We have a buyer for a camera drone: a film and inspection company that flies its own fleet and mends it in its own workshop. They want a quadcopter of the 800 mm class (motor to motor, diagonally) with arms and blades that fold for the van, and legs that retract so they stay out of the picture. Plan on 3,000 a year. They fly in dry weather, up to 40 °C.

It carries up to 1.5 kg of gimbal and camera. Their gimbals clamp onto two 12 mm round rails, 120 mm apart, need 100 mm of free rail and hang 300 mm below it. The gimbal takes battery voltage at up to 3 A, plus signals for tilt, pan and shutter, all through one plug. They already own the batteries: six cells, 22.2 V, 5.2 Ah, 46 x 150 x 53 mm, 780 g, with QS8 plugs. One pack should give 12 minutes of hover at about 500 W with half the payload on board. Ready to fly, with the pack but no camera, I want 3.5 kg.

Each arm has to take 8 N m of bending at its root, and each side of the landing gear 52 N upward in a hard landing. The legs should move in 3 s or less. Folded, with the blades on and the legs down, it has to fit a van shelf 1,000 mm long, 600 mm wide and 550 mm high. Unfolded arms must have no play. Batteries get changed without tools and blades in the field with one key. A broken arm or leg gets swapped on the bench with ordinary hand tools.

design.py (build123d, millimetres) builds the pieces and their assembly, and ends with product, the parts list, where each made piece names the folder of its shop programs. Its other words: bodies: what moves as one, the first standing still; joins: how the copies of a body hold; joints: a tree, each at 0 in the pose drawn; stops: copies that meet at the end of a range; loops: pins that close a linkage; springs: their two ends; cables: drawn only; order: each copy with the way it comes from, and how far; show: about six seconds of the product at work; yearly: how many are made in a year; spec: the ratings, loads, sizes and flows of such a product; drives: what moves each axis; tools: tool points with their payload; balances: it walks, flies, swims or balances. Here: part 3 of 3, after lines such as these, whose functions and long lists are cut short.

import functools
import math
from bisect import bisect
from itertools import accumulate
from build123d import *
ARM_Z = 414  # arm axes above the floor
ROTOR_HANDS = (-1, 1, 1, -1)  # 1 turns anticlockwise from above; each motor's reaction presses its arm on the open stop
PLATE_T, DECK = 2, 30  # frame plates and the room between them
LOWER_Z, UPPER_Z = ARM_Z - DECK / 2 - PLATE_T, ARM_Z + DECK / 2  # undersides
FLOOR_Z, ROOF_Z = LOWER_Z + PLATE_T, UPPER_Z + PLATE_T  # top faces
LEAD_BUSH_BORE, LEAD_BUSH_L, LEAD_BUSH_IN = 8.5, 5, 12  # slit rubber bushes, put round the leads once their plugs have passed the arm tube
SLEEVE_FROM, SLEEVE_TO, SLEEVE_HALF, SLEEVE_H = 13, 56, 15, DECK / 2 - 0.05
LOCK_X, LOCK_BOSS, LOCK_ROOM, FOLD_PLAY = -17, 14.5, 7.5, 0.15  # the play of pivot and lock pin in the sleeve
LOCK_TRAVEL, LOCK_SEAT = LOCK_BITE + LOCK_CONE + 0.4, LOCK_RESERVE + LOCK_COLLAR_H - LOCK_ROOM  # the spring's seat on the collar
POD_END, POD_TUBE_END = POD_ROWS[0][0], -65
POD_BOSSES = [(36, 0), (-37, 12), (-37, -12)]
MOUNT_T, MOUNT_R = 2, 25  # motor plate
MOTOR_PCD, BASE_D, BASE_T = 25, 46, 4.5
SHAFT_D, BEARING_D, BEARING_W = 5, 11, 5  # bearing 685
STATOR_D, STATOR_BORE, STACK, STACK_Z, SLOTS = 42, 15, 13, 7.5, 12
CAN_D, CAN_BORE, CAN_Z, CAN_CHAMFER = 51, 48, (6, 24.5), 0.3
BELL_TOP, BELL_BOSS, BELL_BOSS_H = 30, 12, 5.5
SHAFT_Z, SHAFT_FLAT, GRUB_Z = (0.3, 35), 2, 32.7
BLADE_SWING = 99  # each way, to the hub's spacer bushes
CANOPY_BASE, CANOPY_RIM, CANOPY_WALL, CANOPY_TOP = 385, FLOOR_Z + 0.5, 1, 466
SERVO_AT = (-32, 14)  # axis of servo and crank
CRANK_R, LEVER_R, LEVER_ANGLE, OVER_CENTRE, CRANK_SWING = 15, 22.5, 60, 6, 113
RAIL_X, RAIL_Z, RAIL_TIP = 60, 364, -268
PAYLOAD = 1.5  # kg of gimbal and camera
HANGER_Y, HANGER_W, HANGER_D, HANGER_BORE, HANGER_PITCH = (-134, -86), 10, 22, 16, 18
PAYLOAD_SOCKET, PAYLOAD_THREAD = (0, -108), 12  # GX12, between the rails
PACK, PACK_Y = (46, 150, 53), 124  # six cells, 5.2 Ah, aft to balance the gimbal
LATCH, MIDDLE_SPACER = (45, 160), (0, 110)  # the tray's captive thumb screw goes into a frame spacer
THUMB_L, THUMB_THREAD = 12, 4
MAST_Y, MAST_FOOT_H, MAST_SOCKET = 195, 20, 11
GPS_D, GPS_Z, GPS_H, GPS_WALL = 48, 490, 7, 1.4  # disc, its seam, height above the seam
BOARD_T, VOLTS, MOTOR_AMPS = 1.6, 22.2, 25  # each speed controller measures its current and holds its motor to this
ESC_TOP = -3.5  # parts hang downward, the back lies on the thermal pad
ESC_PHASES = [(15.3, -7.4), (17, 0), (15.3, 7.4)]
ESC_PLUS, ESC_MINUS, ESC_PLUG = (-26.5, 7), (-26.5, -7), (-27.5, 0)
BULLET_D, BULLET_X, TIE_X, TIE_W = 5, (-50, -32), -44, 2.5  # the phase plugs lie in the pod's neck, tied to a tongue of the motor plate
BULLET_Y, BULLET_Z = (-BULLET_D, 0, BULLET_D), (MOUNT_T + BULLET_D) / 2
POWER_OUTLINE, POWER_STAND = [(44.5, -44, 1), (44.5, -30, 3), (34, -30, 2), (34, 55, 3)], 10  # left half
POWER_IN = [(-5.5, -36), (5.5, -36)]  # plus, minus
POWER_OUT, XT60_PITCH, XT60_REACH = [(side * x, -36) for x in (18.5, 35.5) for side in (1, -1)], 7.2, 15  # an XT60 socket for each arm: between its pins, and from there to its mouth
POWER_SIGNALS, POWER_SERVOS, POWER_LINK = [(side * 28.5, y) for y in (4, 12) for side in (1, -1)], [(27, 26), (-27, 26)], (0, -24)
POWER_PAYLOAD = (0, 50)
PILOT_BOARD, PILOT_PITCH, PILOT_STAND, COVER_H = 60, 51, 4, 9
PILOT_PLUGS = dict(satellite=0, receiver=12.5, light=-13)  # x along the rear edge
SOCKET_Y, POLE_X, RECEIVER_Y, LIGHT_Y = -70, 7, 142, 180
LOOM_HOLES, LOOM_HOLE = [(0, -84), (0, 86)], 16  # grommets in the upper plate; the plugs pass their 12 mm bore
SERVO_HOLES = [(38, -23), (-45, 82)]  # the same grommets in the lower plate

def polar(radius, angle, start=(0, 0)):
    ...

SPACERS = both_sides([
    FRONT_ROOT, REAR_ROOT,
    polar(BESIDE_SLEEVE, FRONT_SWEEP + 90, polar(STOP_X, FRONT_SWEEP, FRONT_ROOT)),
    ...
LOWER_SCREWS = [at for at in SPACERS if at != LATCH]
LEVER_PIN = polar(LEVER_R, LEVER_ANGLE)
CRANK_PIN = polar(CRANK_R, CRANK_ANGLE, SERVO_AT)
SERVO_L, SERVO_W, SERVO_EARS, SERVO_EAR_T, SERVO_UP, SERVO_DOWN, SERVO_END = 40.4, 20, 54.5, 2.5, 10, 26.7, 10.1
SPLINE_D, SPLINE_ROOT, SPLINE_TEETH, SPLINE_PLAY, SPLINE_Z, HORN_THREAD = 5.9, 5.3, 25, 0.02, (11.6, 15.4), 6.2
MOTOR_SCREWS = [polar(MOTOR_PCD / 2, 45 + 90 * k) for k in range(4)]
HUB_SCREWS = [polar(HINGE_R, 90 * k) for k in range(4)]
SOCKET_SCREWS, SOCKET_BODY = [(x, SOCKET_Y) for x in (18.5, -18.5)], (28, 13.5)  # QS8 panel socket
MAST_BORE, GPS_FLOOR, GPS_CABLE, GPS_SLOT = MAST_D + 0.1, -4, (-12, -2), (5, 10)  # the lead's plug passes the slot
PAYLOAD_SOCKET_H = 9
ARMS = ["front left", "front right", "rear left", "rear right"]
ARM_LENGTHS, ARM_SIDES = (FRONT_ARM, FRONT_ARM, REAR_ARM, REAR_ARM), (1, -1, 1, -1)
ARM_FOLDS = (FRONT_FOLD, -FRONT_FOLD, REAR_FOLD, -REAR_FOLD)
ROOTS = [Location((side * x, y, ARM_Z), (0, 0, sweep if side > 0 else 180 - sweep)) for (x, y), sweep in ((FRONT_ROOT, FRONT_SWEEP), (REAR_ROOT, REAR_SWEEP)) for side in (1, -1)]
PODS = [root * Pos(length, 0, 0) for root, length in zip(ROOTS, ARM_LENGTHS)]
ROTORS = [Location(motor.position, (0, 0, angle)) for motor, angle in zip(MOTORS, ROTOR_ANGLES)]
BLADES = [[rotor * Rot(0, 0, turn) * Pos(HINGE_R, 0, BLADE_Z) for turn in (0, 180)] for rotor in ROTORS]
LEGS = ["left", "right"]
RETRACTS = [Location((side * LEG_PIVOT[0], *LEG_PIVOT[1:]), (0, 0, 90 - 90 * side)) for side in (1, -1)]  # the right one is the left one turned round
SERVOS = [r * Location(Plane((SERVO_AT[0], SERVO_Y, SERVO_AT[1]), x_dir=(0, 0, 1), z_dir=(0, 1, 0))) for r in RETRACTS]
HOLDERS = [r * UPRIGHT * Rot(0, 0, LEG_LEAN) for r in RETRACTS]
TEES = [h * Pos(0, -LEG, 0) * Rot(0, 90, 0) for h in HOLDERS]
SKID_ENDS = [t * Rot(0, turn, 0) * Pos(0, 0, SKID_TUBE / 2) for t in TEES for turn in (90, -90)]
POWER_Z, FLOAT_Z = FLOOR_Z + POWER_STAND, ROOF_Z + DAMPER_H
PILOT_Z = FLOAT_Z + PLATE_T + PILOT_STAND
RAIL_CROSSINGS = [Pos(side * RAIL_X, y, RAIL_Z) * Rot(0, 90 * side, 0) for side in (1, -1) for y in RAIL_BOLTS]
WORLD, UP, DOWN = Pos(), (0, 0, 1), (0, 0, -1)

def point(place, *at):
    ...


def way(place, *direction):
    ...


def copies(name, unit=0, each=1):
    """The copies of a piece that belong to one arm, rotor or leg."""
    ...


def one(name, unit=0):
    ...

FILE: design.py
def of_arm(name, k):
    """A piece that differs between front and rear."""
    return one(f"{'Front' if k < 2 else 'Rear'} {name}", k % 2)


def blades_of(k):
    return copies(f"{'Anticlockwise' if ROTOR_HANDS[k] > 0 else 'Clockwise'} propeller blade", k // 2, 2)


def put(what, direction=UP, travel=40, place=WORLD, **more):
    return {"put": what if isinstance(what, list) else [what], "from": way(place, *direction), "travel": travel, **more}


def made(folder, material, finish, **more):
    return {"folder": folder, "material": material, "finish": finish, **more}


def bought(name, material, finish, grams, **more):
    return {"bought": name, "material": material, "finish": finish, "grams": grams, **more}


def tapped(start, end, male=False, d=3, pitch=0.5):
    return {"male": male, "d": d, "pitch": pitch, "from": list(start), "to": list(end)}


LAMINATE = "phenolic laminate"
NYLON, ALUMINIUM, STAINLESS = "PA6-GF30", "aluminium 6061-T6", "stainless steel 303"
SHEET, STRONG_SHEET, STAINLESS_WIRE = "aluminium 5052-H32", "aluminium 7075-T6", "stainless steel 304"
CARBON, RED, WHITE, GREY, BLACK, BRIGHT = "#26282b plastic", "#a5222a plastic", "#e6e6ea plastic", "#a4a7ad plastic", "#1c1d20 plastic", "plain aluminium"
STATOR = "wound stator 4213 for a brushless outrunner motor, 12 slots, 370 KV, 22.2 V 25 A"
SERVO = "hobby servo standard 60 g, digital, metal gears with potentiometer, 180 deg, 6 V, 2 N m, stall cut-out, lead with JST XH plug"
SMALL_GROMMET = bought("rubber grommet for an 8 mm hole, 8 x 5, 2 mm panel", "rubber EPDM", "black rubber", 0.4, flexible=True)
LONG_SPACER = bought("aluminium round spacer M3 x 30, threaded, outside 6", "aluminium", BRIGHT, 1.82, threads=[tapped((0, 0, 0), (0, 0, DECK))])
LEAD_BUSH = bought("slit rubber cable grommet for a 22 mm bore, 22.8 x 8.5 x 5, strain relief", "rubber EPDM", "black rubber", 1.9, flexible=True)
LARGE_GROMMET = bought("rubber grommet for a 16 mm hole, 16 x 12, 2 mm panel", "rubber EPDM", "black rubber", 1.44, flexible=True)
SHORT_SPACER = bought("aluminium round spacer M3 x 4, plain, outside 6", "aluminium", BRIGHT, 0.22)
M3X18, LOCK_NUT, DOWEL = {"bought": "ISO4762 M3x18", "finish": "blackened steel"}, {"bought": "ISO10511 M3"}, {"bought": "ISO2338 1.5x8"}
M3X6, M3X8, M3X16, TAPPER, LONG_TAPPER = ({"bought": name, "finish": "blackened steel"} for name in ("ISO7380 M3x6", "ISO7380 M3x8", "ISO4762 M3x16", "TAPPING 2.9x9.5", "TAPPING 2.9x13"))

pieces = {
    "Lower plate": made("lower_plate", LAMINATE, CARBON), "Upper plate": made("upper_plate", LAMINATE, CARBON),
    "Frame spacer": LONG_SPACER, "Lower frame screw, thread lock": M3X8, "Upper frame screw, thread lock": M3X8,
    "Left side piece": made("left_side_piece", "ASA", WHITE), "Right side piece": made("right_side_piece", "ASA", WHITE), "Side screw": TAPPER,
    "Canopy": made("canopy", "ABS", "#d3231f paint"), "Canopy post": made("canopy_post", ALUMINIUM, BRIGHT), "Canopy grommet": SMALL_GROMMET,
    "Loom grommet": LARGE_GROMMET, "Servo lead grommet": LARGE_GROMMET,

    "Root sleeve half": made("root_sleeve", NYLON, BLACK), "Sleeve screw": LONG_TAPPER,
    "Lock pin": made("lock_pin", STAINLESS_WIRE, "stainless steel"), "Lock spring": made("lock_spring", STAINLESS_WIRE, "stainless steel"),
    "Front arm tube": made("front_arm_tube", LAMINATE, CARBON), "Rear arm tube": made("rear_arm_tube", LAMINATE, CARBON),
    "Root cable grommet": LEAD_BUSH, "Pod cable grommet": LEAD_BUSH,
    "Front pod top": made("pod_top", NYLON, RED), "Rear pod top": made("pod_top", NYLON, WHITE),
    "Front pod bottom": made("pod_bottom", NYLON, RED), "Rear pod bottom": made("pod_bottom", NYLON, WHITE),
    "Pod screw": LONG_TAPPER,
    "Light lens": made("lens", "PC", "clear"), "Speed controller": made("speed_controller", "FR4", "green"),
    "Thermal pad": bought("thermal pad 11 x 44 x 3, soft silicone, 6 W/mK, self-adhesive", "silicone", "#8fa3b8 plastic", 4),
    "Phase plug": bought("bullet plug and socket 3.5 mm, gold-plated, 50 A, in coloured heat-shrink sleeves, on the cable", "brass", "black rubber", 1.2),
    "Cable tie": bought("cable tie 2.5 x 100, heat-stabilised", "PA6", "black plastic", 0.2, flexible=True),
    "Motor plate": made("motor_plate", SHEET, "black anodised"), "Motor screw, thread lock": M3X6,

    "Motor base": made("motor_base", ALUMINIUM, "black anodised", threads=[tapped((*at, 0), (*at, BASE_T)) for at in MOTOR_SCREWS]),
    "Stator core": bought(STATOR, "electrical steel", "#4c5a50 paint", 60), "Stator windings": bought(STATOR, "copper", "copper", 28),
    "Motor bearing outer ring": {"bought": "BEARING 685"}, "Motor bearing inner ring": {"bought": "BEARING 685"},
    "Motor shaft": made("motor_shaft", "stainless steel 420", "stainless steel"),
    "Motor bell": made("motor_bell", ALUMINIUM, "black anodised", threads=[tapped((*at, BELL_TOP), (*at, CAN_Z[1])) for at in HUB_SCREWS] + [tapped((BELL_BOSS / 2, 0, GRUB_Z), (SHAFT_D / 2, 0, GRUB_Z))]),
    "Motor can": made("motor_can", "mild steel S235", "black paint"),
    "Rotor magnets": bought("set of 14 neodymium arc magnets N42SH in a cage, for a brushless outrunner motor 4213", "neodymium", "nickel", 30),
    "Grub screw, thread lock": {"bought": "ISO4026 M3x3"}, "Shaft shim": bought("shim ring 5 x 7 x 0.3, brass", "brass", "brass", 0.05),
    "Shaft circlip": bought("shaft circlip DIN 471 5 x 0.6, groove 4.8 x 0.7", "spring steel", "blackened spring steel", 0.09, flexible=True),

    "Propeller hub": made("hub", ALUMINIUM, BRIGHT), "Hub cap": made("hub_cap", ALUMINIUM, BRIGHT), "Hub bush": made("hub_bush", STAINLESS, "stainless steel"),
    "Hub screw, nylon patch": M3X18,
    "Blade washer": bought("acetal shim washer 10.5 x 15 x 1.1", "acetal (POM)", "black plastic", 0.14),
    "Blade friction ring": {"bought": "ORING 7x1.5", "material": "silicone", "finish": "black rubber"},
    "Anticlockwise propeller blade": made("anticlockwise_blade", NYLON, BLACK), "Clockwise propeller blade": made("clockwise_blade", NYLON, BLACK),

    "Retract housing": made("retract_housing", SHEET, "#8e1f28 anodised"),
    "Clinch nut": {"bought": "CLINCH M3"}, "Cheek clinch nut": {"bought": "CLINCH M3"}, "Housing screw, thread lock": M3X6,
    "Servo case": bought(SERVO, "aluminium", "#8e1f28 anodised", 58.8),
    "Servo output": bought(SERVO, "brass", "brass", 1.2, threads=[tapped((0, 0, SPLINE_Z[1]), (0, 0, SPLINE_Z[1] - HORN_THREAD))]),
    "Servo screw, thread lock": M3X16, "Servo spacer": bought("aluminium round spacer M3 x 10, plain, outside 6", "aluminium", BRIGHT, 0.55),
    "Crank shaft": made("crank_shaft", STAINLESS, "stainless steel"), "Crank": made("crank", ALUMINIUM, BRIGHT), "Link": made("link", STRONG_SHEET, BRIGHT),
    "Link pin": made("link_pin", STAINLESS, "stainless steel"), "Link pin clip": {"bought": "DIN6799 3.2"}, "Pivot pin clip": {"bought": "DIN6799 4"},
    "Crank stop": LONG_SPACER, "Stop screw, thread lock": M3X8,
    "Leg pivot pin": made("leg_pivot_pin", STAINLESS, "stainless steel"), "Leg holder": made("leg_holder", NYLON, GREY),
    "Leg bolt": {"bought": "ISO4762 M3x35", "finish": "blackened steel"}, "Leg nut": LOCK_NUT,
    "Leg tube": made("leg_tube", LAMINATE, CARBON), "T joint half": made("tee_half", NYLON, GREY), "T joint screw": LONG_TAPPER,
    "Skid tube": made("skid_tube", LAMINATE, CARBON), "Skid foot": made("skid_foot", "rubber EPDM", "black rubber"), "Skid ring": made("skid_ring", "silicone", "#bfc1c5 plastic"),

    "Rail hanger": made("rail_hanger", NYLON, BLACK), "Rail bush": made("rail_bush", "rubber EPDM", "black rubber"), "Hanger screw": TAPPER,
    "Gimbal rail": made("gimbal_rail", LAMINATE, CARBON), "Rail plug": bought("rubber end plug for tube dia. 12 x 1", "rubber EPDM", "black rubber", 0.8),
    "Rail bolt": M3X18, "Rail nut": LOCK_NUT,
    "Payload socket": bought("GX12 panel socket, 6 pins, keyed, 5 A a pin", "zinc", "nickel", 6, threads=[tapped((0, 0, 0), (0, 0, 6), True, PAYLOAD_THREAD, 1)]),
    "Payload socket nut": bought("panel nut M12 x 1, 14 across flats, 2.5 thick", "brass", "nickel", 1.2, threads=[tapped((0, 0, 0), (0, 0, 2.5), False, PAYLOAD_THREAD, 1)]),
    "Tray guide": made("tray_guide", NYLON, BLACK), "Guide screw": TAPPER, "Battery tray": made("battery_tray", LAMINATE, CARBON),
    "Tray spacer": SHORT_SPACER,
    "Tray thumb screw": bought("captive knurled thumb screw M3 x 12, waisted shank, 4 mm of thread with nylon locking patch, head 12 x 7.5", "stainless steel 303", "stainless steel", 3.6,
                               threads=[tapped((0, 0, THUMB_THREAD - THUMB_L), (0, 0, -THUMB_L), True)]),
    "Battery": bought("lithium polymer battery 6S, 22.2 V 5.2 Ah, 30C, with balance lead", "lithium polymer", "#2b2d33 plastic", 780),
    "Battery strap": bought("hook-and-loop battery strap 20 x 250", "fabric", "black fabric", 3, flexible=True),
    "Battery socket": bought("QS8 panel socket with two M3 brass inserts, anti-spark, 110 A continuous, 180 A peak", "PA6", BLACK, 17, threads=[tapped((x, 0, 0), (x, 0, 4.5)) for x, _ in SOCKET_SCREWS]),
    "Battery plug": bought("QS8 plug, 110 A continuous, 180 A peak", "PA6", BLACK, 16), "Socket screw, nylon patch": M3X6,

    "Board standoff": bought("aluminium hexagon standoff M3 x 10, female-female, 5.5 across flats", "aluminium", BRIGHT, 0.5, threads=[tapped((0, 0, 0), (0, 0, POWER_STAND))]),
    "Power board": made("power_board", "FR4", "green"), "Board screw, thread lock": M3X6,
    "Damper": bought("hollow anti-vibration damping ball, silicone 30 Shore A, 12 x 9, for 6 mm holes in 2 mm plates, 0.25 N/mm", "silicone", "#3d6fb5 plastic", 0.45, flexible=True),
    "Damping plate": made("damping_plate", LAMINATE, CARBON), "Controller spacer": SHORT_SPACER, "Controller screw": {"bought": "ISO7380 M3x14", "finish": "blackened steel"}, "Controller nut": LOCK_NUT,
    "Flight controller": made("flight_controller", "FR4", "green"), "Controller cover": made("controller_cover", "ABS", BLACK),
    "Radio receiver": bought("radio control receiver 2.4 GHz, S.BUS, 5 V 0.1 A, on foam tape", "ABS", BLACK, 12),
    "Status light": bought("status light module, RGB LED, 5 V 0.1 A, on foam tape", "PC", "white plastic", 4),
    "Mast foot": made("mast_foot", ALUMINIUM, "black anodised", threads=[tapped((0, 0, 0), (0, 0, MAST_FOOT_H - MAST_SOCKET))]), "Mast screw, thread lock": M3X8,
    "Mast dowel": DOWEL, "Mast pin": DOWEL,
    "Mast": made("mast", LAMINATE, CARBON), "Antenna base": made("antenna_base", "ASA", "#35373b plastic"), "Antenna cap": made("antenna_cap", "ASA", "#35373b plastic"),
    "Satellite receiver": bought("satellite receiver module with patch antenna and compass, 38 mm, 5 V 0.05 A", "FR4", "#c9b79a plastic", 14),
}

bodies, joins, joints, stops, loops, springs, drives, cables, arm_steps, leg_steps = {"frame": ["Lower plate-1"]}, [], [], [], [], [], [], [], [], []


def lead(d, finish, *points, aside=0):
    """points: (body, place, point, direction)."""
    cables.append({"d": d, "finish": finish, "through": [[body, point(Pos(aside, 0, 0) * place, *at), way(place, *direction)] for body, place, at, direction in points]})


def cores(d, finishes, *points):
    """A lead whose cores lie side by side."""
    for i, finish in enumerate(finishes):
        lead(d, finish, *points, aside=d * (i - (len(finishes) - 1) / 2))

for k, name in enumerate(ARMS):
    root, pod, rotor_at = ROOTS[k], PODS[k], ROTORS[k]
    arm, lock, rotor = f"{name} arm", f"{name} lock", f"{name} rotor"
    arm_tube, top, bottom, halves = of_arm("arm tube", k), of_arm("pod top", k), of_arm("pod bottom", k), copies("Root sleeve half", k, 2)
    outer, inner = copies("Motor bearing outer ring", k, 2), copies("Motor bearing inner ring", k, 2)
    bushes, washers, brakes = copies("Hub bush", k, 4), copies("Blade washer", k, 4), copies("Blade friction ring", k, 4)
    grips, plugs = [one(f"{end} cable grommet", k) for end in ("Root", "Pod")], copies("Phase plug", k, 3)
    bodies[arm] = [arm_tube, *grips, top, bottom, *halves, *outer, *copies("Sleeve screw", k, 2), *copies("Pod screw", k, 5), *copies("Motor screw, thread lock", k, 4), *plugs,
                   *(one(n, k) for n in ("Lock spring", "Light lens", "Speed controller", "Thermal pad", "Cable tie", "Motor plate", "Motor base", "Stator core", "Stator windings"))]
    bodies[lock] = [one("Lock pin", k)]
    bodies[rotor] = [*inner, *bushes, *washers, *brakes, *copies("Hub screw, nylon patch", k, 4),
                     *(one(n, k) for n in ("Motor shaft", "Motor bell", "Motor can", "Rotor magnets", "Grub screw, thread lock", "Shaft shim", "Shaft circlip", "Propeller hub", "Hub cap"))]
    joins += [[one("Light lens", k), bottom, "glue"], [one("Stator core", k), one("Motor base", k), "glue"], [one("Motor can", k), one("Motor bell", k), "glue"],
              [one("Rotor magnets", k), one("Motor can", k), "glue"], [one("Shaft circlip", k), one("Motor shaft", k), "snap"],
              [one("Thermal pad", k), one("Speed controller", k), "glue"],  # by its own tack
              *([one("Cable tie", k), held, "tie"] for held in (one("Motor plate", k), *plugs[::2])),  # the middle plug lies tight between the others
              *([grip, arm_tube, "press"] for grip in grips), [outer[0], one("Motor base", k), "press"], [inner[1], one("Motor shaft", k), "press"], [one("Motor bell", k), one("Motor shaft", k), "press"],
              *([half, arm_tube, "clamp"] for half in (*halves, top, bottom))]
    joints += [{"name": f"{name} fold", "type": "hinge", "on": "frame", "moves": arm, "at": point(root, 0, 0, 0), "axis": UP, "range": sorted((0, ARM_FOLDS[k])),
                "after": {"canopy": 90, lock: LOCK_TRAVEL}, "holds_by": [one("Lock pin", k), "Lower plate-1"]},
               {"name": lock, "type": "slide", "on": arm, "moves": lock, "at": point(root, LOCK_X, 0, 0), "axis": UP, "range": [0, LOCK_TRAVEL]},
               {"name": rotor, "type": "hinge", "on": arm, "moves": rotor, "at": point(rotor_at, 0, 0, 0), "axis": UP}]
    stops += [{"joint": f"{name} fold", "at": 0, "between": [halves[0] if k < 2 else arm_tube, one("Frame spacer", 4 + k)]},
              {"joint": f"{name} fold", "at": ARM_FOLDS[k], "between": [halves[0], one("Frame spacer", 8 + k)]},
              {"joint": lock, "at": 0, "between": [one("Lock pin", k), "Lower plate-1"]}, {"joint": lock, "at": LOCK_TRAVEL, "between": [one("Lock pin", k), "Upper plate-1"]}]
    springs.append({"copy": one("Lock spring", k), "from": [arm, point(root, LOCK_X, 0, LOCK_ROOM)], "to": [lock, point(root, LOCK_X, 0, LOCK_SEAT)]})
    # 370 rpm a volt gives 0.026 N m an ampere: 0.45 N m at 18 A, 0.65 N m at 25 A, and 8,200 rpm unloaded at 22.2 V. With its propeller the motor meets the current limit at 5,700 rpm and 27 N of thrust.
    # Each bell is balanced with putty in its recess, and blades are paired within 0.1 g.
    drives.append({"joint": rotor, "by": [one("Stator core", k), one("Rotor magnets", k)], "rated": 0.45, "peak": 0.65, "speed": 8200 * 6})
    for j, blade_copy in enumerate(blades_of(k)):
        hinge = f"{name} blade {j + 1}"
        bodies[hinge] = [blade_copy]
        joints.append({"name": hinge, "type": "hinge", "on": rotor, "moves": hinge, "at": point(BLADES[k][j], 0, 0, 0), "axis": UP, "range": [-BLADE_SWING, BLADE_SWING],
                       "holds_by": [brakes[2 * j], blade_copy]})
    arm_steps.append({"group": arm, "steps": [
        {"put": [bottom]}, put(one("Light lens", k)), put(one("Speed controller", k)), put(one("Thermal pad", k)),
        {"group": f"{name} motor", "steps": [
            {"put": [one("Motor base", k)]}, put([outer[0], inner[0]], DOWN), put([one("Stator core", k), one("Stator windings", k)]),
            {"group": f"{name} bell", "steps": [{"put": [one("Motor bell", k)]}, put(one("Motor can", k), DOWN), put(one("Rotor magnets", k), DOWN), put(one("Motor shaft", k), DOWN),
                                                put(one("Grub screw, thread lock", k), (1, 0, 0), 30, rotor_at), put([outer[1], inner[1]], DOWN)]},
            put(f"@{name} bell"), put(one("Shaft shim", k), DOWN), put(one("Shaft circlip", k), DOWN), put(one("Motor plate", k), DOWN), put(copies("Motor screw, thread lock", k, 4), DOWN),
            *(put(plug) for plug in plugs), {"put": [one("Cable tie", k)], "in_place": "tied"}]},
        {"group": f"{name} tube", "steps": [{"put": [arm_tube]}, put(grips[0], (-1, 0, 0), 50, root), put(grips[1], (1, 0, 0), 20, root)]},
        put(f"@{name} motor"), put(f"@{name} tube"), put(top, travel=60), put(copies("Pod screw", k, 5), DOWN),
        put(halves[0], DOWN), put(one("Lock pin", k)), put(one("Lock spring", k)), put(halves[1]), put(one("Sleeve screw", 2 * k), DOWN), put(one("Sleeve screw", 2 * k + 1))]})
    arm_steps.append(put(f"@{arm}", travel=60))

for k, name in enumerate(LEGS):
    at, leg, crank_body, link_body, aft, fore = RETRACTS[k], f"{name} leg", f"{name} retract", f"{name} link", (0, 1, 0), (0, -1, 0)
    tees, feet, rings, nuts = copies("T joint half", k, 2), copies("Skid foot", k, 2), copies("Skid ring", k, 2), copies("Clinch nut", k, 4)
    crank_copy, pins, clips, cheek_nuts = one("Crank", k), copies("Link pin", k, 2), copies("Link pin clip", k, 2), copies("Cheek clinch nut", k, 4)
    bodies[leg] = [*tees, *feet, *rings, pins[1], clips[1], *copies("T joint screw", k, 4), *(one(n, k) for n in ("Leg holder", "Leg bolt", "Leg nut", "Leg tube", "Skid tube"))]
    bodies[crank_body] = [one("Servo output", k), one("Crank shaft", k), crank_copy, pins[0], clips[0]]
    bodies[link_body] = [one("Link", k)]
    joins += [*([nut, "Retract housing-1", "press"] for nut in nuts + cheek_nuts),
              *([clip, pin, "snap"] for clip, pin in zip([*clips, one("Pivot pin clip", k)], [*pins, one("Leg pivot pin", k)])),
              *([half, one(held, k), "clamp"] for half in tees for held in ("Leg tube", "Skid tube")),
              *([f, one("Skid tube", k), "press"] for f in feet), *([r, f, "press"] for r, f in zip(rings, feet))]
    joints += [{"name": crank_body, "type": "hinge", "on": "frame", "moves": crank_body, "at": point(at, SERVO_AT[0], 0, SERVO_AT[1]), "axis": way(at, *aft), "range": [0, CRANK_SWING]},
               {"name": link_body, "type": "hinge", "on": crank_body, "moves": link_body, "at": point(at, CRANK_PIN[0], 0, CRANK_PIN[1]), "axis": way(at, *aft)},
               {"name": leg, "type": "hinge", "on": "frame", "moves": leg, "at": point(at, 0, 0, 0), "axis": way(at, *fore)}]
    loops.append({"between": [link_body, leg], "at": point(at, LEVER_PIN[0], 0, LEVER_PIN[1]), "axis": way(at, *aft)})
    stops.append({"joint": crank_body, "at": 0, "between": [crank_copy, one("Crank stop", k)]})
    drives.append({"joint": crank_body, "by": [one("Servo case", k), one("Servo output", k)], "rated": 0.7, "peak": 2, "speed": 45})
    leg_steps += [
        put(nuts, DOWN, 80), {"put": cheek_nuts, "path": [[3 * v for v in way(at, *aft)], [0, 0, -80]]},
        put(one("Crank stop", k), (1, 0, 0), 50, at), put(one("Stop screw, thread lock", 2 * k), fore, 20, at), put(one("Stop screw, thread lock", 2 * k + 1), aft, 20, at),
        {"group": f"{name} linkage", "steps": [{"put": [crank_copy]}, put(one("Link", k), (1, 0, 0), 20, at), put(pins[0], fore, 20, at), put(clips[0], DOWN, 15)]},
        put(f"@{name} linkage", (1, 0, 0), 60, at), put(one("Crank shaft", k), fore, 40, at), put(copies("Servo spacer", k, 4), fore, 20, at),
        put([one("Servo case", k), one("Servo output", k)], fore, 40, at), put(copies("Servo screw, thread lock", k, 4), fore, 40, at),
        put(one("Leg holder", k), (1, 0, 0), 50, at), put(one("Leg pivot pin", k), fore, 50, at), put(one("Pivot pin clip", k), (1, 0, 0), 20, at),
        put(pins[1], fore, 40, at), put(clips[1], (1, 0, 0), 20, at),
        put(one("Leg tube", k), (0, -1, 0), 50, HOLDERS[k]), put(one("Leg bolt", k), fore, 50, at), put(one("Leg nut", k), aft, 20, at),
        put(tees[0], DOWN, 30, TEES[k]), put(one("Skid tube", k), UP, 30, TEES[k]), put(tees[1], UP, 30, TEES[k]),
        put(copies("T joint screw", 2 * k, 2), DOWN, 30, TEES[k]), put(copies("T joint screw", 2 * k + 1, 2), UP, 30, TEES[k]),
        *(put(copy, UP, 40, SKID_ENDS[2 * k + j]) for j in (0, 1) for copy in (feet[j], rings[j]))]

bodies["canopy"] = ["Canopy-1", *copies("Canopy post", each=4)]
joints.append({"name": "canopy", "type": "slide", "on": "frame", "moves": "canopy", "at": [0, 0, CANOPY_TOP], "axis": UP, "range": [0, 90], "loose": True,
               "holds_by": ["Canopy grommet-1", "Canopy post-1"]})
stops.append({"joint": "canopy", "at": 0, "between": ["Canopy post-1", "Canopy grommet-1"]})
joins += [*([post, "Canopy-1", "glue"] for post in copies("Canopy post", each=4)),
          *([g, "Upper plate-1", "snap"] for g in copies("Canopy grommet", each=4) + copies("Loom grommet", each=2)), *([g, "Lower plate-1", "snap"] for g in copies("Servo lead grommet", each=2)),
          *([one("Rail bush", i), one("Rail hanger", i), "snap"] for i in range(4)), *([one(n, i), one("Gimbal rail", i // 2), "press"] for n in ("Rail bush", "Rail plug") for i in range(4)),
          *([ball, plate, "snap"] for ball in copies("Damper", each=4) for plate in ("Upper plate-1", "Damping plate-1")), *(["Battery tray-1", g, "snap"] for g in copies("Tray guide", each=2)),
          *([pin, held, "glue"] for pin, held in (("Mast dowel-1", "Mast foot-1"), ("Mast pin-1", "Mast foot-1"), ("Mast pin-2", "Antenna base-1"))),
          ["Tray spacer-1", "Battery tray-1", "glue"], *([s, held, "tie"] for s in copies("Battery strap", each=2) for held in ("Battery-1", "Battery tray-1")),
          ["Battery plug-1", "Battery socket-1", "press"],  # held by its sprung contacts and pulled by hand
          ["Radio receiver-1", "Upper plate-1", "glue"], ["Status light-1", "Lower plate-1", "glue"],  # foam tape
          ["Mast-1", "Mast foot-1", "glue"], ["Mast-1", "Antenna base-1", "glue"], ["Satellite receiver-1", "Antenna base-1", "glue"], ["Antenna cap-1", "Antenna base-1", "glue"]]

# Rails
#   22.2 V, 104 A peak, 30 A in loaded hover: battery, QS8 plug (110 A; the final disconnect), 10 AWG pair to the power board, an XT60 plug (30 A, 60 A peak) and a 14 AWG pair to each speed controller
#   22.2 V, 3 A, behind its own fuse: gimbal, camera and video link, by a six-core lead to the payload socket (plus, minus, pulses for tilt, pan and shutter, their return)
#   6 V, 5 A, behind its own fuse: buck on the power board; a resettable fuse and a three-core lead for each retract servo
#   5 V, 1 A, behind its own fuse: buck on the power board, by the 13-core link to the flight controller, and on to receiver, satellite receiver and status light
#   12 V and 3.3 V: made on each speed controller, for its gate drivers, its processor and its orientation light
# Each motor: three 18 AWG phase leads with 3.5 mm bullet plugs and a loop of slack, from the 40 A speed controller under it, which senses the rotor by back-EMF. No encoders, no brakes.
# Each speed controller reads its current at a shunt, holds the motor to 25 A, cuts off a blocked rotor, and reports current and charge by its telemetry core.
# Each servo switches its motor off within 3 s when a leg is blocked or its crank lies on the stop; its fuse is for a short.
# Each speed controller, each servo and the payload: pulse outputs of the flight controller, through the link and a keyed socket on the power board.
# Receiver (S.BUS), satellite receiver with compass (UART, I2C) and status light: a keyed socket each on the flight controller.
# Pack and motor rail have no fuse or cut-off, which would stop the rotors in flight; the flight controller reads the pack's voltage.
# Looms go in finished: an XT60 plug (18 across) passes the 22 mm arm tube, an XH plug (11.5) the 12 mm grommets, and the antenna's GH plug (9 x 4) its slot.
# Stop: the firmware, which is no part of this design, keeps the motors off until armed by radio, and lowers the legs and lands on loss of radio or low voltage.
PLUS, MINUS, SIGNAL = "red rubber", "black rubber", "#d8d8d8 plastic"
AFT, FORE, OUT, INWARD = (0, 1, 0), (0, -1, 0), (1, 0, 0), (-1, 0, 0)
POWER_TOP, PILOT_WIRE, UNDER_ESC = POWER_Z + BOARD_T, PILOT_Z + BOARD_T + 2.2, ESC_TOP - BOARD_T
SIGNAL_PLUG_H, SERVO_PLUG_H = 4.3, 9.8


def level(angle):
    return (*polar(1, angle), 0)


def on_frame(*points, side=1):
    return [("frame", WORLD, (side * x, y, z), (side * u, v, w)) for (x, y, z), (u, v, w) in points]


for x, (pad_x, pad_y), finish in zip((-POLE_X, POLE_X), POWER_IN, (PLUS, MINUS)):
    pack_end, plug_end, bend = PACK_Y - PACK[1] / 2, FLOOR_Z - 24, 15
    lead(4.5, finish, *on_frame(((x, pack_end, plug_end - 22), FORE), ((x, SOCKET_Y + 22, plug_end - 22), FORE), ((x, SOCKET_Y, plug_end), UP)))
    lead(4.5, finish, *on_frame(((x, SOCKET_Y, FLOOR_Z + 9), UP), ((x, (SOCKET_Y + pad_y) / 2, POWER_TOP + bend), AFT), ((pad_x, pad_y, POWER_TOP), DOWN)))

for k, name in enumerate(ARMS):
    arm, side, front = f"{name} arm", ARM_SIDES[k], k < 2
    (out_x, out_y), beside = POWER_OUT[k], side if front else -side  # the side of the pivot that the leads pass
    mouths = [[((side * (out_x + pole * XT60_PITCH / 2), out_y - XT60_REACH, POWER_TOP + 4.2), FORE)] for pole in (1, -1)]
    x, y = abs(POWER_SIGNALS[k][0]), POWER_SIGNALS[k][1]
    signal = [((x, y, POWER_TOP + SIGNAL_PLUG_H), UP), ((x, y - 10, POWER_TOP + 12), FORE), ((abs(out_x), out_y - XT60_REACH, POWER_TOP + 11), FORE)]
    for j, (d, finish, from_board, end, z) in enumerate(((3.4, PLUS, mouths[0], ESC_PLUS, 2.6), (3.4, MINUS, mouths[1], ESC_MINUS, -2.6), (1.8, SIGNAL, signal, ESC_PLUG, 0))):
        bow = ((40, -92, ARM_Z + z), FORE) if front else ((54, -86, ARM_Z + z), OUT)  # slack for the fold
        past_lock = ((-18, beside * 14, z), level(-beside * 60)) if front else ((-10, beside * 18, z), level(-beside * 45))
        lead(d, finish, *on_frame(*from_board, bow, side=side),
             (arm, ROOTS[k], *past_lock), (arm, ROOTS[k], (SLEEVE_FROM, beside * 4, z), level(-beside * 17)), (arm, ROOTS[k], (SLEEVE_FROM + LEAD_BUSH_IN, 0, z), OUT),
             (arm, PODS[k], (POD_TUBE_END - LEAD_BUSH_L / 2, -z, 0), OUT), (arm, PODS[k], (POD_BOSSES[1][0] - 3, -end[1] * 0.7, UNDER_ESC - 1.7), OUT), (arm, PODS[k], (end[0] - 2 * (j == 2), -end[1], UNDER_ESC - 1.7), OUT))
    for (x, y), plug_y, lane, turn_y in zip(ESC_PHASES, BULLET_Y, (-12, 10, 12.2), (-8, 7, 9.5)):  # past the light, round in the neck, and out through the motor's base
        lead(2, MINUS, *((arm, PODS[k], at, direction) for at, direction in (
            ((x, y, UNDER_ESC), DOWN), ((x - 11, (y + 2 * lane) / 3, -14), (-1, math.copysign(0.3, lane), 0)), ((-22, lane, -14.2), INWARD), ((-40, plug_y, -13.5), INWARD), ((-59, turn_y, -4), UP),
            ((BULLET_X[0], plug_y, BULLET_Z), OUT), ((BULLET_X[1], plug_y, BULLET_Z), OUT), ((-21, plug_y / 2, 3.6), OUT), ((-15, plug_y / 2, MOUNT_T / 2 + STACK_Z - 2), (1, 0, 1)))))

for k, ((x, y), (plug_x, plug_y)) in enumerate(zip(SERVO_HOLES, POWER_SERVOS)):
    along = (0, math.copysign(1, plug_y - y), 0)
    cores(1.2, (MINUS, PLUS, SIGNAL), ("frame", SERVOS[k], (SERVO_END, 0, 4 - SERVO_DOWN), OUT),
         *on_frame(((x, y, LOWER_Z - 2), UP), ((x, y, FLOOR_Z + 3), UP), ((x * 0.92, y + 14 * along[1], POWER_TOP + 4), (0, along[1], 0.5)),
                   ((plug_x, plug_y - 6 * along[1], POWER_TOP + SERVO_PLUG_H + 5), along), ((plug_x, plug_y, POWER_TOP + SERVO_PLUG_H), DOWN)))

over = POWER_TOP + SERVO_PLUG_H + 5
cores(1.2, (PLUS, MINUS, SIGNAL, SIGNAL, SIGNAL, MINUS), *on_frame(
    ((*POWER_PAYLOAD, POWER_TOP + SERVO_PLUG_H), UP), ((-1, POWER_PAYLOAD[1] - 6, over), FORE), ((-22, 0, over), FORE), ((-22, SOCKET_Y, over - 2), FORE),
    ((*PAYLOAD_SOCKET, LOWER_Z + PAYLOAD_SOCKET_H + 3), DOWN), ((*PAYLOAD_SOCKET, LOWER_Z + PAYLOAD_SOCKET_H), DOWN)))

(_, front_loom), (_, rear_loom), edge, mast_side = *LOOM_HOLES, PILOT_BOARD / 2, MAST_Y + GPS_CABLE[1]
cores(2, (MINUS, SIGNAL), *on_frame(((*POWER_LINK, POWER_TOP + SIGNAL_PLUG_H), UP), ((0, POWER_LINK[1] - 10, POWER_TOP + SIGNAL_PLUG_H + 10), FORE), ((0, front_loom + 11, UPPER_Z - 10), FORE),
                          ((0, front_loom, UPPER_Z + 1), UP), ((0, front_loom + 14, PILOT_WIRE), AFT), ((0, -edge, PILOT_WIRE), AFT)))
cores(1.4, (MINUS, MINUS), *on_frame(((PILOT_PLUGS["satellite"], edge, PILOT_WIRE), AFT), ((0, 70, PILOT_WIRE), AFT), ((-18, RECEIVER_Y, ROOF_Z + 3), AFT), ((GPS_CABLE[0], mast_side - 10, ROOF_Z + 4), AFT),
                           ((-7, MAST_Y, ROOF_Z + 14), UP), ((-4.2, MAST_Y, ROOF_Z + 33), UP), ((GPS_CABLE[0] - 2, mast_side, GPS_Z + GPS_FLOOR - 7), UP),
                           ((GPS_CABLE[0], mast_side, GPS_Z + GPS_FLOOR + GPS_WALL), UP)))
cores(1, (MINUS, PLUS, SIGNAL), *on_frame(((PILOT_PLUGS["receiver"], edge, PILOT_WIRE), AFT), ((6, 58, PILOT_WIRE), AFT), ((8, RECEIVER_Y - 21, ROOF_Z + 6), AFT)))
cores(1, (MINUS, PLUS, SIGNAL), *on_frame(((PILOT_PLUGS["light"], edge, PILOT_WIRE), AFT), ((-6, 58, PILOT_WIRE), AFT), ((-2, rear_loom, ROOF_Z + 2), DOWN), ((-2, rear_loom, UPPER_Z - 2), DOWN),
                            ((-7, MIDDLE_SPACER[1], FLOOR_Z + 10), AFT), ((0, LIGHT_Y - 8, FLOOR_Z + 4), AFT)))

order = [
    {"put": ["Lower plate-1"]}, put(copies("Servo lead grommet", each=2)),
    put(copies("Frame spacer", each=len(SPACERS))), put(copies("Lower frame screw, thread lock", each=len(LOWER_SCREWS)), DOWN),
    put("Payload socket-1", DOWN), put("Payload socket nut-1"), put("Battery socket-1"), put(copies("Socket screw, nylon patch", each=2), DOWN), put(copies("Board standoff", each=4)), put(copies("Board screw, thread lock", each=4), DOWN),
    put(copies("Tray guide", each=2), DOWN), put(copies("Guide screw", each=4)),
    put(copies("Rail hanger", each=4), DOWN), put(copies("Hanger screw", each=8)), put(copies("Rail bush", each=4), (0, -1, 0), 20),
    {"group": "landing gear", "steps": [{"put": ["Retract housing-1"]}, *leg_steps]}, put("@landing gear", DOWN), put(copies("Housing screw, thread lock", each=8)),
    put("Power board-1"), put(copies("Board screw, thread lock", 1, 4)), put("Status light-1"), *arm_steps,
    put("Left side piece-1"), put("Right side piece-1"), put(copies("Side screw", each=4), DOWN),
    {"group": "top deck", "steps": [
        {"put": ["Upper plate-1"]}, put(copies("Canopy grommet", each=4) + copies("Loom grommet", each=2)),
        {"group": "controller", "steps": [
            {"put": ["Damping plate-1"]}, put(copies("Damper", each=4), DOWN), put(copies("Controller spacer", each=4)), put("Flight controller-1"), put("Controller cover-1"),
            put(copies("Controller screw", each=4)), put(copies("Controller nut", each=4), DOWN)]},
        put("@controller"), put("Mast foot-1"), put("Mast dowel-1"), put("Mast screw, thread lock-1", DOWN)]},
    put("@top deck"), put(copies("Upper frame screw, thread lock", each=len(SPACERS)) + copies("Side screw", 1, 4)),
    put("Radio receiver-1"), put("Mast-1"), put("Antenna base-1"), put(copies("Mast pin", each=2), OUT, 30), put("Satellite receiver-1"), put("Antenna cap-1"),
    put(copies("Gimbal rail", each=2), (0, -1, 0), 90), put(["Rail plug-1", "Rail plug-3"], (0, -1, 0), 15), put(["Rail plug-2", "Rail plug-4"], (0, 1, 0), 15),
    *(put(copies(name, k, 2), (0, 0, way), 25, RAIL_CROSSINGS[2 * k]) for k in (0, 1) for name, way in (("Rail bolt", 1), ("Rail nut", -1))),
    put(copies("Propeller hub", each=4)), put(copies("Hub bush", each=16)),
    put(copies("Blade friction ring", each=16)[::2]), put(copies("Blade washer", each=16)[::2]), put([b for k in range(4) for b in blades_of(k)]),
    put(copies("Blade friction ring", each=16)[1::2]), put(copies("Blade washer", each=16)[1::2]), put(copies("Hub cap", each=4)), put(copies("Hub screw, nylon patch", each=16)),
    {"group": "battery", "steps": [{"put": ["Battery tray-1"]}, put("Tray spacer-1"), put("Battery-1", DOWN), {"put": copies("Battery strap", each=2), "in_place": "tied"}]},
    put("@battery", (0, 1, 0), 280), put("Tray thumb screw-1", DOWN), put("Battery plug-1", DOWN),
    {"group": "canopy", "steps": [{"put": ["Canopy-1"]}, put(copies("Canopy post", each=4), DOWN, 70)]}, put("@canopy", travel=90),
]


def rotors(turns):
    return {f"{name} rotor": 360 * turns * hand for name, hand in zip(ARMS, ROTOR_HANDS)}


def retracts(angle):
    return {f"{name} retract": angle for name in LEGS}


product = {
    "name": "Camera quadcopter drone, 800 mm, with retracting legs",
    "yearly": 3000,
    "pieces": pieces, "bodies": bodies, "joins": joins, "joints": joints, "stops": stops, "loops": loops, "springs": springs, "drives": drives, "cables": cables, "order": order,
    "tools": [{"on": one("Gimbal rail", k), "at": [x, sum(HANGER_Y) / 2, RAIL_Z], "payload_kg": PAYLOAD / 2} for k, x in enumerate((RAIL_X, -RAIL_X))],  # one gimbal hangs on both rails
    "balances": True,
    "show": [{"move": rotors(2), "seconds": 1, "steady": True},
             {"move": {**rotors(8), **retracts(CRANK_SWING)}, "seconds": 2, "steady": True},
             {"move": rotors(11), "seconds": 1, "steady": True},
             {"move": {**rotors(17), **retracts(0)}, "seconds": 2, "steady": True}],
    "spec": {"grams": 2700 + 780, "volts": VOLTS, "watts": 500, "run_hours": 0.2,
             "loads": [{"joint": f"{name} fold", "newton_metres": 8} for name in ARMS]
             + [{"on": skid, "newtons": 52, "way": UP} for skid in copies("Skid tube", each=2)]},  # a landing at 2 g with the payload
}
